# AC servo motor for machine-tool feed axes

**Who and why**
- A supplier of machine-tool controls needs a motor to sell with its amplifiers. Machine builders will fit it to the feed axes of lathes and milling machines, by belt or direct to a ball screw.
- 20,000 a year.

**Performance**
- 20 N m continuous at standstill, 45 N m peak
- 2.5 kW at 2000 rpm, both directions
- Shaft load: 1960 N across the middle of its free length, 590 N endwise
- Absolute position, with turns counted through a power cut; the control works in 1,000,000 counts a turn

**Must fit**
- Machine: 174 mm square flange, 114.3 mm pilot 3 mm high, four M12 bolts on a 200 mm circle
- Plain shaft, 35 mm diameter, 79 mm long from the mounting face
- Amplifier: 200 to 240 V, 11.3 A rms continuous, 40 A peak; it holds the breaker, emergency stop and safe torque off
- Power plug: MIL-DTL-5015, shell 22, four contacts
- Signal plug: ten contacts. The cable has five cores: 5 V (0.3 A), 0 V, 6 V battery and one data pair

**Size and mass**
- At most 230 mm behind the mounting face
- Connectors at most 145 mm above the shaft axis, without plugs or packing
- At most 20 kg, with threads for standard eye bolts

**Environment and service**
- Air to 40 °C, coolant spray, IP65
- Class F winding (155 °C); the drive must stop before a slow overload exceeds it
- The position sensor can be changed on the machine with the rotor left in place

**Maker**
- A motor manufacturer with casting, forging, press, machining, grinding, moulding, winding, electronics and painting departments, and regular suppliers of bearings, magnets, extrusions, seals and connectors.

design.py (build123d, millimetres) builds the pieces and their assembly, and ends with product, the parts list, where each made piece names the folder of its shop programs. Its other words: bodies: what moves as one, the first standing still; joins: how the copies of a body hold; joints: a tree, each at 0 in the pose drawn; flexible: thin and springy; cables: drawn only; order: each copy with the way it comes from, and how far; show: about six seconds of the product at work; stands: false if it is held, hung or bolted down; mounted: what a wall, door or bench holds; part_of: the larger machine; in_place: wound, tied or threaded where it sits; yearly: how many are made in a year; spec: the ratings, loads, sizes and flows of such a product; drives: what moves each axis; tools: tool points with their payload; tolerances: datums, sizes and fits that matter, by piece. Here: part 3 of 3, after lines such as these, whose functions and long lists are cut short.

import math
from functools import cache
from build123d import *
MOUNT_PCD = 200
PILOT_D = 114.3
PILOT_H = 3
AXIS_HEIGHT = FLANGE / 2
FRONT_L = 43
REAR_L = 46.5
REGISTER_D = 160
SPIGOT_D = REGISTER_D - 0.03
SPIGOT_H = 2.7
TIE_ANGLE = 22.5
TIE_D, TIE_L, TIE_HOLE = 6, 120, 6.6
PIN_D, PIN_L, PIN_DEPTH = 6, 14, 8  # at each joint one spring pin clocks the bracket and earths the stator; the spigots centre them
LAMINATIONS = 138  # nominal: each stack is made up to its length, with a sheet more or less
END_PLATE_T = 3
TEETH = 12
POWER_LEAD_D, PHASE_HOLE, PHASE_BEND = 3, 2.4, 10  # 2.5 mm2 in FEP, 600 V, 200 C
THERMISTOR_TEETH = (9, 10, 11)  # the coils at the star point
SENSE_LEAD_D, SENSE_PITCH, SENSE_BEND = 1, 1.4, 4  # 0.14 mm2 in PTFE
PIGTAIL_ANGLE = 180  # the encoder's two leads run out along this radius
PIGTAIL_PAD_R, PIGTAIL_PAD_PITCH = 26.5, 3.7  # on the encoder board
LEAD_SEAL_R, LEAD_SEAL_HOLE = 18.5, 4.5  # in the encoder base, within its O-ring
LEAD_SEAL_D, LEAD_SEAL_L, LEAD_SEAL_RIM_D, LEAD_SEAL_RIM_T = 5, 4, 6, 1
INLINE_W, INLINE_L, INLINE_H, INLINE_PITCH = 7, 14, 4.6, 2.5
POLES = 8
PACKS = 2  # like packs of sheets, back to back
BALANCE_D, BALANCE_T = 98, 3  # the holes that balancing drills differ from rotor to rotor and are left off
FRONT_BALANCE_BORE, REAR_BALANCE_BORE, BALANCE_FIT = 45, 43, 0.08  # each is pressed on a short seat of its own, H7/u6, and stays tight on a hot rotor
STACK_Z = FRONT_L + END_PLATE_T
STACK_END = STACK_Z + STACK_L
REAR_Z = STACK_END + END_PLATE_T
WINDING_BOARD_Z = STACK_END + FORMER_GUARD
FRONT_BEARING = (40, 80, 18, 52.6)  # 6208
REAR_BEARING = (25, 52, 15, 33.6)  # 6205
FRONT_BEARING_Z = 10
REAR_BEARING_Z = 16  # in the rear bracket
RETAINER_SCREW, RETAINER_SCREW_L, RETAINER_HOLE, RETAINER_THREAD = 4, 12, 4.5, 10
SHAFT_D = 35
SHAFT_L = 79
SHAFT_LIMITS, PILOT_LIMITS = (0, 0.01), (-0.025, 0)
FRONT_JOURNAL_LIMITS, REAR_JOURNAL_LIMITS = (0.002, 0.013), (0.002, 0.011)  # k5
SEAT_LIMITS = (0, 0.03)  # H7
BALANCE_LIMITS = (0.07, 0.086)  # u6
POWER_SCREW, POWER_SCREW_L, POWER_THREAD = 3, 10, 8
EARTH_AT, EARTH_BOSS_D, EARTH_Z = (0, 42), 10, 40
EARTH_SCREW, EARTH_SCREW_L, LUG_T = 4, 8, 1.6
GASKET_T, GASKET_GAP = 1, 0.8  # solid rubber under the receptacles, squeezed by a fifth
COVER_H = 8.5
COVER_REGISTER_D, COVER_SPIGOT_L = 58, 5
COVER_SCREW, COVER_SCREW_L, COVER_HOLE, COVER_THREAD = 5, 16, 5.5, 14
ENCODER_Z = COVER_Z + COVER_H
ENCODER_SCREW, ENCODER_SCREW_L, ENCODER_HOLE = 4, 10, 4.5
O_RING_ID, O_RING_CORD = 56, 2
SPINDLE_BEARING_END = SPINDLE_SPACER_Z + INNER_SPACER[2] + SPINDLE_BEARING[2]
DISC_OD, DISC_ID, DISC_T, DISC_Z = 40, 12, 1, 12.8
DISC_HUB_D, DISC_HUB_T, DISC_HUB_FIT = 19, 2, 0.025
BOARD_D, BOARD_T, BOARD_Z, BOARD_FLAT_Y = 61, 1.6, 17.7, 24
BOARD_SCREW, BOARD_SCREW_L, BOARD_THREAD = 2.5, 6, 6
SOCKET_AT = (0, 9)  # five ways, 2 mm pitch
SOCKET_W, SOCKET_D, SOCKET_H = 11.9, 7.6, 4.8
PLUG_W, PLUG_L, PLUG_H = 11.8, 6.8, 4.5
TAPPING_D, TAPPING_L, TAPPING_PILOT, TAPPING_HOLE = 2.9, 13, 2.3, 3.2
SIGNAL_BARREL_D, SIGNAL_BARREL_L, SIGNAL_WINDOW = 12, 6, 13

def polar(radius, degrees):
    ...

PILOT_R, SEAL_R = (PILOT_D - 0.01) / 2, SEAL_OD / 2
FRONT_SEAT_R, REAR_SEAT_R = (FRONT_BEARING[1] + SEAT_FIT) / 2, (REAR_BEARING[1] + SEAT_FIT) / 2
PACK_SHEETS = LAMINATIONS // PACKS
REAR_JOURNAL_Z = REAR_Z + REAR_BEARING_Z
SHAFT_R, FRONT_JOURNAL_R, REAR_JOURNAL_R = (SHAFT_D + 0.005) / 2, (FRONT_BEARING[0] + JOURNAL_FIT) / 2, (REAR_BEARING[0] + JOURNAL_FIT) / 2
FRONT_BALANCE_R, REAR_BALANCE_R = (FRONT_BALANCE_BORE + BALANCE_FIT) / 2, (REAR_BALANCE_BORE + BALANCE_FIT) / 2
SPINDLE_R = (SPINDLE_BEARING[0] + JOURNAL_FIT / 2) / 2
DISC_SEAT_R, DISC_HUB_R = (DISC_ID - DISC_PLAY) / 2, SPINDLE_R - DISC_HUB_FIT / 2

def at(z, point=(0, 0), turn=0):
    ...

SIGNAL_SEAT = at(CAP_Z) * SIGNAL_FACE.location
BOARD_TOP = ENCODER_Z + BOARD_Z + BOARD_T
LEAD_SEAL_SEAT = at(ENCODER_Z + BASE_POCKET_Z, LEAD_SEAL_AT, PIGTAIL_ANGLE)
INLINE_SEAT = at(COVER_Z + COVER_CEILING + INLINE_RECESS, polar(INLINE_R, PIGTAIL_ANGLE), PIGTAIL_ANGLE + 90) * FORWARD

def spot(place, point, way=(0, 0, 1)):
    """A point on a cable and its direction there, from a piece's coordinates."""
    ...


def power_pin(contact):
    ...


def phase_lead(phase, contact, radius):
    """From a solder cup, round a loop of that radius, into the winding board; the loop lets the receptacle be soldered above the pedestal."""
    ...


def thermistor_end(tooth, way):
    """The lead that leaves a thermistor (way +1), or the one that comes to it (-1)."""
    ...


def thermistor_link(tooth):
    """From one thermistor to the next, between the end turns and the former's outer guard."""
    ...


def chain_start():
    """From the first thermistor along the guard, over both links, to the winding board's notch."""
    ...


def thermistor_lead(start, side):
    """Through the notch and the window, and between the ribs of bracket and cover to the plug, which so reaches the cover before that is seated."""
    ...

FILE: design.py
def pigtail(side):
    """From the encoder board, past the disc's rim, through the seal and the cover's notch to the socket; it has no slack that could reach the coupling."""
    encoder, y = at(ENCODER_Z, turn=PIGTAIL_ANGLE), side * SENSE_PITCH / 2
    return [spot(encoder, (PIGTAIL_PAD_R, side * PIGTAIL_PAD_PITCH / 2, BOARD_Z), (0, 0, -1)),
            spot(LEAD_SEAL_SEAT, (0, y, LEAD_SEAL_L), (0, 0, -1)),
            spot(encoder, (LEAD_SEAL_R, y, SENSE_BEND - COVER_H), (0, 0, -1)),
            *[spot(encoder, (radius, y, -COVER_H), (1, 0, 0)) for radius in (LEAD_SEAL_R + SENSE_BEND, COVER_REGISTER_D / 2)],
            spot(INLINE_SEAT, (side * INLINE_PITCH / 2, -INLINE_L, INLINE_H / 2), (0, 1, 0))]


def signal_core(x):
    """Its loop over the board lets the cap be lifted off far enough to pull the plug."""
    board, radius = at(BOARD_TOP, LOOP_AT), LOOP_R - 0.6 * x
    loop = [spot(board, (*polar(radius, angle), z), (*polar(1, angle + 90), climb)) for angle, z, climb in ((180, 7.5, 0), (270, 7.5, 0), (0, 5.5, -0.25), (90, SOCKET_H / 2, 0))]
    return [spot(SIGNAL_SEAT, (x, 0, GASKET_GAP - SIGNAL_BARREL_L), (0, 0, -1)), *loop, spot(at(BOARD_TOP, SOCKET_AT), (x, PLUG_L - 1, SOCKET_H / 2), (0, -1, 0))]


LANE_R, LANE_Z, LANE_SPREAD = 74.8, WINDING_BOARD_Z - SENSE_LEAD_D, 6  # the thermistors' leads under the winding board; degrees each way from a tooth
RUN_R, RUN_Z, RUN_ANGLES = 72, REAR_Z + REAR_L - 0.8, (101, 108, 140, 170)  # and from the window to their plug
LOOP_AT, LOOP_R = (8.5, 14), 8.5
phase_leads = {"red": phase_lead("U", "A", 15), "white": phase_lead("V", "B", PHASE_BEND), "black": phase_lead("W", "C", 11)}
earth_lead = [power_pin("D"), spot(at(148), (-9, 77, 0), (0.1, -1, 1.4)), spot(at(REAR_Z + EARTH_Z, EARTH_AT), (0, 14, 2.1), (0, -1, 0))]
signal_cores = {colour: signal_core(x) for colour, x in (("red", 4), ("orange", 2), ("black", 0), ("white", -2), ("blue", -4))}  # 5 V, 6 V, 0 V and the data pair
sense_leads = [pigtail(1), thermistor_lead(chain_start(), 1), *map(thermistor_link, THERMISTOR_TEETH[:-1]),
               thermistor_lead([thermistor_end(THERMISTOR_TEETH[-1], 1)], -1), pigtail(-1)]


# ---------------------------------------------------------------- Product


def copies(name, count, first=1):
    return [f"{name}-{k}" for k in range(first, count + 1)]


def made(folder, material, finish, **more):
    return {"folder": folder, "material": material, "finish": finish, **more}


def put(names, way, travel, **more):
    return {"put": [names] if isinstance(names, str) else names, "from": way, "travel": travel, **more}


def bearing(name, grams):
    return {"bought": name, "material": "bearing steel 100Cr6", "finish": "bright steel", "grams": grams}


def graded(radius, z, size):
    """A round face and its tolerance on the size as drawn; the point lies toward a corner post, clear of the keyway."""
    return {"at": [*polar(radius, TIE_ANGLE), z], "size": size}


def limited(radius, z, nominal, limits):
    """The same, for a face whose limits count from its nominal diameter."""
    return graded(radius, z, [round(nominal + limit - 2 * radius, 3) for limit in limits])


FRONT, REAR, UP, NEAR = [-1, 0, 0], [1, 0, 0], [0, 0, 1], [0, -1, 0]
SLOPE = [0, -0.707, 0.707]
BLACK, RED, YELLOW = "#17181a paint", "#e0304f paint", "#f2d21b plastic"
stator_stack = ["Stator end plate-1", *copies("Stator lamination", LAMINATIONS), "Stator end plate-2"]
rotor_stack = copies("Rotor lamination", LAMINATIONS)
magnets = copies("Magnet", POLES * PACKS)
pack_sheets = [rotor_stack[k * PACK_SHEETS:(k + 1) * PACK_SHEETS] for k in range(PACKS)]
pack_magnets = [magnets[k * POLES:(k + 1) * POLES] for k in range(PACKS)]
liners, coils, wedges = copies("Slot liner", TEETH), copies("Coil", TEETH), copies("Slot wedge", TEETH)
thermistors = copies("Thermistor", len(THERMISTOR_TEETH))


def rotor_pack(k, way):
    """Its sheets are stacked on a keyed mandrel and bonded; then the magnets are glued in."""
    first, *rest = pack_sheets[k]
    return {"group": f"pack {k + 1}", "steps": [{"put": [first]}, *[put(name, way, 5) for name in rest], put(pack_magnets[k], way, 40)]}


product = {
    "name": "AC servo motor, 174 mm flange, 20 N m",
    "yearly": 20000,
    "pieces": {
        # Brackets and stator are painted as one, after assembly, and the mounting face stays bare; each piece lists the paint for its share of the outside
        "Front bracket": made("front_bracket", "aluminium A356", BLACK),
        "Rear bracket": made("rear_bracket", "aluminium A356", BLACK),
        "Rear cover": made("rear_cover", "aluminium A380", RED),
        "Cover gasket": made("cover_gasket", "foam", "black rubber"),  # closed-cell nitrile
        "Stator end plate": made("stator_end_plate", "steel DC01", BLACK),
        "Stator lamination": made("stator_lamination", "electrical steel M400-50A", BLACK),
        "Slot liner": made("slot_liner", "PET", "#efe9d6 plastic"),  # a class F laminate of polyester film and fleece
        "Coil former": made("coil_former", "PPS-GF40", "#e6e0cc plastic"),
        "Coil": made("coil", "copper", "copper", flexible=True),
        "Slot wedge": made("slot_wedge", "PPS", "#efe9d6 plastic"),
        "Winding board": made("winding_board", "FR4, class F", "green"),  # a glass-epoxy laminate for 155 C
        "Shaft": made("shaft", "steel C45", "bright steel"),

        "Front balance plate": made("front_balance_plate", "stainless steel 304", "stainless steel"),
        "Rear balance plate": made("rear_balance_plate", "stainless steel 304", "stainless steel"),
        "Rotor lamination": made("rotor_lamination", "electrical steel M400-50A", "steel"),
        "Bearing retainer": made("bearing_retainer", "structural steel S355", "zinc steel"),
        "Power gasket": made("power_gasket", "rubber NBR", "black rubber"),
        "Oldham slider": made("oldham_slider", "PEEK", "#b9a98c plastic"),  # its lips keep their grip on the hot shaft
        "Encoder base": made("encoder_base", "aluminium A380", BLACK),
        "Encoder spindle": made("encoder_spindle", "stainless steel 303", "stainless steel"),
        "Disc hub": made("disc_hub", "aluminium 6061-T6", "aluminium"),
        "Encoder board": made("encoder_board", "FR4", "green"),  # all parts on it are rated for 105 C
        "Cap gasket": made("cap_gasket", "foam", "black rubber"),  # closed-cell nitrile
        "Encoder cap": made("encoder_cap", "PBT-GF30", "#e8324f plastic"),
        "Signal gasket": made("signal_gasket", "rubber NBR", "black rubber"),
        "Dust cap": made("dust_cap", "rubber NBR", "black rubber"),
        "Rating label": made("rating_label", "PET", YELLOW),
        "Backing sheet": made("backing_sheet", "card", "#cfe8ec paper"),
        "Large sticker": made("large_sticker", "PET", YELLOW),
        "Small sticker": made("small_sticker", "PET", YELLOW),
        "Tape": {"bought": "adhesive paper tab 20 x 30", "material": "card", "finish": "white paper", "grams": 0.05},
        "Protective tube": {"bought": "spiral-wound cardboard tube 41.5 x 34.5 x 42", "material": "card", "finish": "#c9a877 paper", "grams": 12},
        "Magnet": {"bought": "sintered neodymium block magnet N38SH 34.2 x 32 x 5, coated", "material": "neodymium", "finish": "nickel", "grams": 41},
        "Key": {"bought": "parallel key DIN6885 A 12 x 8 x 63, steel C45", "material": "steel C45", "finish": "bright steel", "grams": 45},
        # Each bearing is one sealed, greased unit; its two rings share its mass. The 6208 and the 6205 have C3 clearance, as their inner rings are tight and run warm
        "Front bearing inner ring": bearing("ball bearing 6208-2RS C3, 40 x 80 x 18", 110),
        "Front bearing outer ring": bearing("ball bearing 6208-2RS C3, 40 x 80 x 18", 260),
        "Rear bearing inner ring": {"bought": "BEARING 6205"},
        "Rear bearing outer ring": {"bought": "BEARING 6205"},
        "Spindle bearing inner ring": {"bought": "BEARING 688"},
        "Spindle bearing outer ring": {"bought": "BEARING 688"},
        "Shaft circlip": {"bought": "shaft circlip DIN 471 40 x 1.75, groove 37.5 x 1.85", "material": "spring steel", "finish": "blackened spring steel", "grams": 6},
        "Inner spacer": {"bought": "bearing spacer for inner rings, 8 x 10.4 x 5", "material": "stainless steel 304", "finish": "stainless steel", "grams": 1.35},
        "Outer spacer": {"bought": "bearing spacer for outer rings, 13 x 15.9 x 4.1", "material": "stainless steel 304", "finish": "stainless steel", "grams": 2.1},
        "Spindle wave washer": {"bought": "wave spring washer for bearing 625, 15.6 x 12.8 x 0.2, 20 N", "material": "spring steel", "finish": "bright steel", "grams": 0.098, "flexible": True},
        "Cover spacer": {"bought": "spacer washer 5.3 x 8 x 1", "material": "stainless steel 304", "finish": "stainless steel", "grams": 0.22},
        "Lock washer": {"bought": "spring lock washer M4, DIN 127 B, 4.1 x 7.6 x 0.9", "material": "zinc steel", "finish": "zinc steel", "grams": 0.19},
        "Shaft seal": {"bought": "rotary shaft seal 35 x 62 x 7, type AS, nbr", "material": "rubber", "finish": "black rubber", "grams": 30},
        "Wave washer": {"bought": "wave spring washer for bearing 6205, 51.6 x 43.5 x 0.6, 100 N", "material": "spring steel", "finish": "bright steel", "grams": 2.85, "flexible": True},
        "Encoder O-ring": {"bought": f"ORING {O_RING_ID}x{O_RING_CORD}"},
        "Code disc": {"bought": "reflective code disc 40 x 12 x 1, chrome on glass, 512 lines and a half-dark track", "material": "glass", "finish": "chrome", "grams": 2.9},
        "Reticle": {"bought": "index grating 22 x 9.6 x 1.9 for a 512-line disc, chrome on glass", "material": "glass", "finish": "clear", "grams": 0.36},
        "Sensor magnet": {"bought": "disc magnet N35SH 6 x 2.5, magnetised across its diameter", "material": "neodymium", "finish": "nickel", "grams": 0.53},
        "Thermistor": {"bought": "PTC thermistor 140 C, bead 3 x 10 of a triple chain to DIN 44082, reinforced insulation", "material": "aramid paper", "finish": "white plastic", "grams": 0.1},
        "Thermistor socket": {"bought": "in-line crimp socket, keyed, 2 ways, 2.5 mm pitch, 250 V 3 A, 125 C", "material": "PBT-GF30", "finish": "black plastic", "grams": 0.6},
        "Thermistor plug": {"bought": "latching crimp plug, keyed, 2 ways, 2.5 mm pitch, 250 V 3 A, 125 C", "material": "PBT-GF30", "finish": "black plastic", "grams": 0.4},
        "Lead seal": {"bought": "silicone wire seal for two 1 mm leads in a 4.5 mm hole", "material": "silicone", "finish": "grey rubber", "grams": 0.11},
        "Power receptacle": {"bought": "circular receptacle JL04-2E22-22P, MS3102 pattern, 4 pins, 500 V 46 A, waterproof", "material": "aluminium A380", "finish": BLACK, "grams": 55},
        "Signal receptacle": {"bought": "circular flange receptacle, 10 pins, 100 V 3 A, waterproof", "material": "PBT-GF30", "finish": "black plastic", "grams": 7},
        "Board socket": {"bought": "keyed side-entry board socket, 5 ways, 2 mm pitch, 100 V 2 A, 105 C", "material": "PA6", "finish": "white plastic", "grams": 0.4},
        "Harness plug": {"bought": "keyed crimp plug, 5 ways, 2 mm pitch, 100 V 2 A, 105 C", "material": "PA6", "finish": "white plastic", "grams": 0.3},
        "Earth lug": {"bought": "bare ring terminal 2.5 mm2, M4", "material": "copper, tinned", "finish": "tin", "grams": 1.2},
        "Spring pin": {"bought": f"slotted spring pin ISO 8752 {PIN_D} x {PIN_L}, heavy duty", "material": "spring steel", "finish": "bright steel", "grams": 1.8},
        "Tie bolt": {"bought": f"ISO4762 M{TIE_D}x{TIE_L}", "finish": "blackened steel"},
        "Cover screw": {"bought": f"ISO4762 M{COVER_SCREW}x{COVER_SCREW_L}", "finish": "blackened steel"},
        "Retainer screw": {"bought": f"ISO4762 M{RETAINER_SCREW}x{RETAINER_SCREW_L}", "finish": "blackened steel"},
        "Encoder screw": {"bought": f"ISO4762 M{ENCODER_SCREW}x{ENCODER_SCREW_L}", "finish": "blackened steel"},
        "Power screw": {"bought": f"ISO7045 M{POWER_SCREW}x{POWER_SCREW_L}", "finish": "blackened steel"},
        "Earth screw": {"bought": f"ISO7045 M{EARTH_SCREW}x{EARTH_SCREW_L}"},
        "Board screw": {"bought": f"ISO7045 M{BOARD_SCREW}x{BOARD_SCREW_L}"},
        "Cap screw": {"bought": f"TAPPING {TAPPING_D}x{TAPPING_L}"},
        "Signal screw": {"bought": f"TAPPING {TAPPING_D}x{TAPPING_L}", "finish": "blackened steel"},
    },
    "tolerances": {
        "Shaft": {"features": [
            limited(SHAFT_R, -SHAFT_L / 2, SHAFT_D, SHAFT_LIMITS),
            limited(FRONT_JOURNAL_R, FRONT_BEARING_Z + FRONT_BEARING[2] / 2, FRONT_BEARING[0], FRONT_JOURNAL_LIMITS),
            limited(FRONT_BALANCE_R, STACK_Z - BALANCE_T / 2, FRONT_BALANCE_BORE, BALANCE_LIMITS),
            limited(REAR_BALANCE_R, STACK_END + BALANCE_T / 2, REAR_BALANCE_BORE, BALANCE_LIMITS),
            limited(REAR_JOURNAL_R, REAR_JOURNAL_Z + REAR_BEARING[2] / 2, REAR_BEARING[0], REAR_JOURNAL_LIMITS)]},
        "Front balance plate": {"features": [graded(FRONT_BALANCE_BORE / 2, BALANCE_T / 2, "H7")]},
        "Rear balance plate": {"features": [graded(REAR_BALANCE_BORE / 2, BALANCE_T / 2, "H7")]},
        "Front bracket": {"features": [
            limited(PILOT_R, -PILOT_H / 2, PILOT_D, PILOT_LIMITS),
            limited(FRONT_SEAT_R, FRONT_BEARING_Z + FRONT_BEARING[2] / 2, FRONT_BEARING[1], SEAT_LIMITS),
            graded(SPIGOT_D / 2, FRONT_L + SPIGOT_H / 2, "js7")]},
        "Rear bracket": {"features": [
            limited(REAR_SEAT_R, REAR_BEARING_Z + REAR_BEARING[2] / 2, REAR_BEARING[1], SEAT_LIMITS),
            graded(SPIGOT_D / 2, -SPIGOT_H / 2, "js7")]},
        "Stator end plate": {"features": [graded(REGISTER_D / 2, END_PLATE_T / 2, "H7")]},
        "Encoder spindle": {"features": [graded(SPINDLE_R, SPINDLE_BEARING_END, "h5")]},
        "Disc hub": {"features": [graded(DISC_HUB_R, DISC_Z - DISC_HUB_T / 2, "JS7")]},
    },
    "bodies": {
        "frame": ["Front bracket-1"],
        # Slider and encoder spindle turn with the shaft, but the slider floats a few tenths on its two tongues
        "rotor": ["Shaft-1", "Key-1", "Front balance plate-1", "Rear balance plate-1", *rotor_stack, *magnets, "Front bearing inner ring-1", "Shaft circlip-1", "Rear bearing inner ring-1",
                  "Oldham slider-1", "Encoder spindle-1", *copies("Spindle bearing inner ring", 2), "Inner spacer-1", "Disc hub-1", "Code disc-1", "Sensor magnet-1"],
    },
    "joins": [
        # A laser seam runs down each of the stator's eight corners, through every sheet and into both end plates, and is dressed flush
        *[[one, other, "weld"] for one, other in zip(stator_stack, stator_stack[1:])],
        # Varnish bonds the rotor's packs, and fixes liners, formers, coils, wedges and board; a piece that is bonded to a whole stack names one sheet of it
        *[[one, other, "glue"] for sheets in pack_sheets for one, other in zip(sheets, sheets[1:])],
        *[[name, f"Stator lamination-{LAMINATIONS // 2}", "glue"] for name in liners],
        ["Coil former-1", "Stator lamination-1", "glue"],
        ["Coil former-2", f"Stator lamination-{LAMINATIONS}", "glue"],
        *[[name, "Coil former-2", "glue"] for name in (*coils, "Winding board-1")],
        *[[wedge, liner, "glue"] for wedge, liner in zip(wedges, liners)],
        *[[name, coils[tooth], "glue"] for name, tooth in zip(thermistors, THERMISTOR_TEETH)],  # trapped by the wedge, and varnished in with the coil
        *[[name, "Winding board-1", "solder"] for name in coils],
        *[[name, sheets[PACK_SHEETS // 2], "glue"] for sheets, row in zip(pack_sheets, pack_magnets) for name in row],
        *[[sheets[PACK_SHEETS // 2], "Shaft-1", "glue"] for sheets in pack_sheets],  # retaining compound, along each pack and the key
        *[[f"Spring pin-{k}", name, "press"] for k, bracket in enumerate(("Front bracket-1", "Rear bracket-1"), 1) for name in (bracket, f"Stator end plate-{k}")],
        *[[name, "Shaft-1", "press"] for name in ("Front balance plate-1", "Rear balance plate-1")],
        *[[name, "Shaft-1", "press"] for name in ("Key-1", "Front bearing inner ring-1", "Rear bearing inner ring-1")],
        ["Shaft circlip-1", "Shaft-1", "snap"],
        ["Shaft seal-1", "Front bracket-1", "press"],
        *[[name, "Encoder spindle-1", "press"] for name in (*copies("Spindle bearing inner ring", 2), "Disc hub-1")],
        *[[name, "Encoder base-1", "glue"] for name in copies("Spindle bearing outer ring", 2)],  # it cures while the wave washer holds them apart
        ["Code disc-1", "Disc hub-1", "glue"],
        ["Sensor magnet-1", "Encoder spindle-1", "glue"],
        ["Reticle-1", "Encoder board-1", "glue"],
        ["Board socket-1", "Encoder board-1", "solder"],
        ["Harness plug-1", "Board socket-1", "press"],  # its friction lock
        ["Lead seal-1", "Encoder base-1", "press"],
        ["Thermistor socket-1", "Rear cover-1", "glue"],  # bedded in neutral-cure silicone
        ["Thermistor plug-1", "Thermistor socket-1", "snap"],
        ["Dust cap-1", "Signal receptacle-1", "press"],
        ["Protective tube-1", "Power receptacle-1", "press"],
        ["Rating label-1", f"Stator lamination-{LAMINATIONS // 2}", "glue"],
        ["Tape-1", "Rear bracket-1", "glue"],
        *[["Tape-1", name, "glue"] for name in copies("Backing sheet", 2)],
        *[[name, "Backing sheet-2", "glue"] for name in (*copies("Large sticker", 2), *copies("Small sticker", 2))],
        ["Tape-2", "Large sticker-2", "glue"],
    ],
    "joints": [{"name": "shaft", "type": "hinge", "on": "frame", "moves": "rotor", "at": [0, 0, AXIS_HEIGHT], "axis": [1, 0, 0]}],
    #   Rated is the torque at stall, which falls to 12 N m at full speed
    "drives": [{"joint": "shaft", "by": ["Stator lamination-1", "Rotor lamination-1"], "rated": 20, "peak": 45, "speed": 12000, "brake": False}],
    "tools": [{"on": "Shaft-1", "at": [-SHAFT_L / 2, 0, AXIS_HEIGHT], "payload_kg": 200}],
    # Power: U, V and W from the amplifier (40 A class, 200 to 240 V), 11.3 A rms at stall. It stands in its cabinet, with the breaker, the over-current trip,
    #   the thermal model of the winding, the emergency stop and safe torque off.
    #   Three 2.5 mm2 leads are soldered into the winding board and into the power receptacle's cups: U at contact A, V at B, W at C.
    #   The winding board's copper puts every third coil in series from coils 1, 2 and 3, and closes the star at 10, 11 and 12.
    #   Earth: contact D, a 2.5 mm2 lead, and a lug on its own screw in the rear bracket; from there through the bare faces of the posts and a spring pin
    #   into the end plate, down the weld seams to every sheet, and on to the front bracket. There is no brake or fan.
    # Encoder: 5 V at up to 0.3 A from the amplifier, 0 V, 6 V from the backup battery in the cabinet, and one data pair.
    #   Signal receptacle, a five-core harness, its plug in J1 of the encoder board, where a TVS array guards the data pair.
    # Winding temperature: 3.3 V from the encoder board, under 1 mA. From J2 by two leads to the thermistor socket, and from its plug through the three
    #   thermistors in series, whose leads have reinforced insulation. The encoder reports overheat, or a broken or shorted lead, on the data pair,
    #   and the amplifier then cuts the phases.
    "cables": [
        *[{"d": POWER_LEAD_D, "finish": f"{colour} plastic", "through": lead} for colour, lead in phase_leads.items()],
        {"d": POWER_LEAD_D, "finish": "green plastic", "through": earth_lead},
        *[{"d": 1.1, "finish": f"{colour} plastic", "through": core} for colour, core in signal_cores.items()],
        *[{"d": SENSE_LEAD_D, "finish": "blue plastic", "through": lead} for lead in sense_leads],
    ],
    # Machine screws go in with thread locker, and the rims of the stator's faces with liquid sealant; these films aren't drawn
    "order": [
        # Sheets and end plates are stacked on an expanding mandrel in the bore, pressed and welded; on that mandrel both plates are then machined
        {"group": "stack", "steps": [{"put": [stator_stack[0]]}, *[put(name, REAR, 5) for name in stator_stack[1:]]]},
        {"group": "stator", "steps": [
            {"put": ["@stack"]},
            put(liners, REAR, 85),
            put("Coil former-1", FRONT, 10),
            put("Coil former-2", REAR, 10),
            *[{"put": [name], "in_place": "wound"} for name in coils],
            put(wedges, REAR, 105),
            put(thermistors, REAR, 30),
            put("Winding board-1", REAR, 10)]},  # with the phase leads soldered in; the varnish also stiffens their roots
        rotor_pack(0, REAR),
        rotor_pack(1, FRONT),
        {"group": "rotor", "steps": [
            {"put": ["Shaft-1"]},
            put("Front balance plate-1", REAR, 120),
            put("Key-1", UP, 10),
            put("@pack 1", REAR, 120),
            put("@pack 2", REAR, 80),
            put("Rear balance plate-1", REAR, 50),
            put(["Rear bearing inner ring-1", "Rear bearing outer ring-1"], REAR, 30)]},
        {"group": "spindle", "steps": [
            {"put": ["Encoder spindle-1"]},
            put(["Spindle bearing inner ring-1", "Spindle bearing outer ring-1"], REAR, 25),
            *[put(name, REAR, 20) for name in ("Inner spacer-1", "Outer spacer-1", "Spindle wave washer-1")],
            put(["Spindle bearing inner ring-2", "Spindle bearing outer ring-2"], REAR, 15),
            put("Sensor magnet-1", REAR, 5)]},
        {"group": "encoder", "steps": [
            {"put": ["Encoder base-1"]},
            put("@spindle", FRONT, 25),
            put("Disc hub-1", REAR, 12),  # against an anvil under the spindle's head
            put("Code disc-1", REAR, 10),
            {"group": "board", "steps": [{"put": ["Encoder board-1"]}, put("Board socket-1", REAR, 6), put("Reticle-1", FRONT, 5)]},
            put("@board", REAR, 10),
            put(copies("Board screw", 3), REAR, 12),
            put("Lead seal-1", FRONT, 20),  # along the board's two leads, which then get their socket
            put("Cap gasket-1", REAR, 20),
            {"group": "cap", "steps": [
                {"put": ["Encoder cap-1"]},
                put("Signal gasket-1", UP, 12),
                put("Signal receptacle-1", UP, 18),
                put(copies("Signal screw", 4), UP, 26)]},
            put("Harness plug-1", UP, 25),
            put("@cap", REAR, 25),
            put(copies("Cap screw", 4), FRONT, 18),
            put("Encoder O-ring-1", FRONT, 14)]},
        {"group": "cover", "steps": [
            {"put": ["Rear cover-1"]},
            put("@encoder", REAR, 20),  # its socket goes ahead through the bore
            put(copies("Encoder screw", 4), REAR, 40),
            put("Thermistor socket-1", FRONT, 15),  # its leads drop into the notch
            put("Thermistor plug-1", NEAR, 10)]},  # on the stator's leads, with the cover held just behind the motor
        {"put": ["Front bracket-1"]},
        put("Spring pin-1", REAR, 15),
        put(["Front bearing inner ring-1", "Front bearing outer ring-1"], REAR, 40),
        put("Bearing retainer-1", REAR, 25),
        put(copies("Retainer screw", 4), REAR, 30),
        put("@rotor", REAR, 130),  # against a sleeve under the inner ring, through the seal's bore
        put("Shaft circlip-1", FRONT, 92),
        put("@stator", REAR, 135),
        {"group": "rear end", "steps": [{"put": ["Rear bracket-1"]}, put("Spring pin-2", FRONT, 15), put("Wave washer-1", FRONT, 40)]},
        put("@rear end", REAR, 50),  # the phase leads are fed up the pedestal, and the thermistors' leads through the window
        put(copies("Tie bolt", 4), FRONT, 135),
        put("Shaft seal-1", FRONT, 90),  # back first, over a sleeve
        put("Power gasket-1", UP, 5),
        put("Power receptacle-1", UP, 20),  # its cups are soldered and sleeved above the pedestal; a finger lays the loops back through the window
        put(copies("Power screw", 4), UP, 32),
        put("Earth lug-1", REAR, 10),
        put("Lock washer-1", REAR, 10),
        put("Earth screw-1", REAR, 15),
        put("Cover gasket-1", REAR, 5),
        put(copies("Cover spacer", 4), REAR, 5),
        put("Oldham slider-1", REAR, 20),
        put("@cover", REAR, 20),  # the encoder's tongue drops into the slider as the shaft is turned
        put(copies("Cover screw", 4), REAR, 25),  # then the encoder's Hall sensor is calibrated against the disc's lines over a turn, and its zero against the poles; its controller stores both
        put("Dust cap-1", UP, 12),
        put("Protective tube-1", UP, 20),
        put("Rating label-1", UP, 5),
        *[put(name, SLOPE, 5) for name in ("Backing sheet-1", "Tape-1", "Backing sheet-2")],
        put([*copies("Large sticker", 2), *copies("Small sticker", 2)], SLOPE, 5),
        put("Tape-2", SLOPE, 5),
    ],
    "show": [
        {"move": {"shaft": 720}, "seconds": 1.5},
        {"move": {"shaft": 1080}, "seconds": 2, "steady": True},
        {"move": {"shaft": 1170}, "seconds": 0.5},
        {"move": {"shaft": 1260}, "seconds": 0.5},
        {"move": {"shaft": 0}, "seconds": 2},
    ],
    "stands": False,
    "mounted": ["Front bracket-1"],
    "part_of": "feed axis of a machine tool",
    "spec": {
        "grams": 17000,
        "volts": 200,
        "watts": 2500,
        "ip": 65,
        "mates": [["Front bracket-1", f"PCD {MOUNT_PCD}"]],
        "loads": [{"on": "Shaft-1", "newtons": 1960, "way": [0, 0, -1], "at": [-SHAFT_L / 2, 0, AXIS_HEIGHT]},
                  {"on": "Shaft-1", "newtons": 590, "way": [1, 0, 0], "at": [-SHAFT_L, 0, AXIS_HEIGHT]},
                  {"joint": "shaft", "newton_metres": 45}],
    },
}
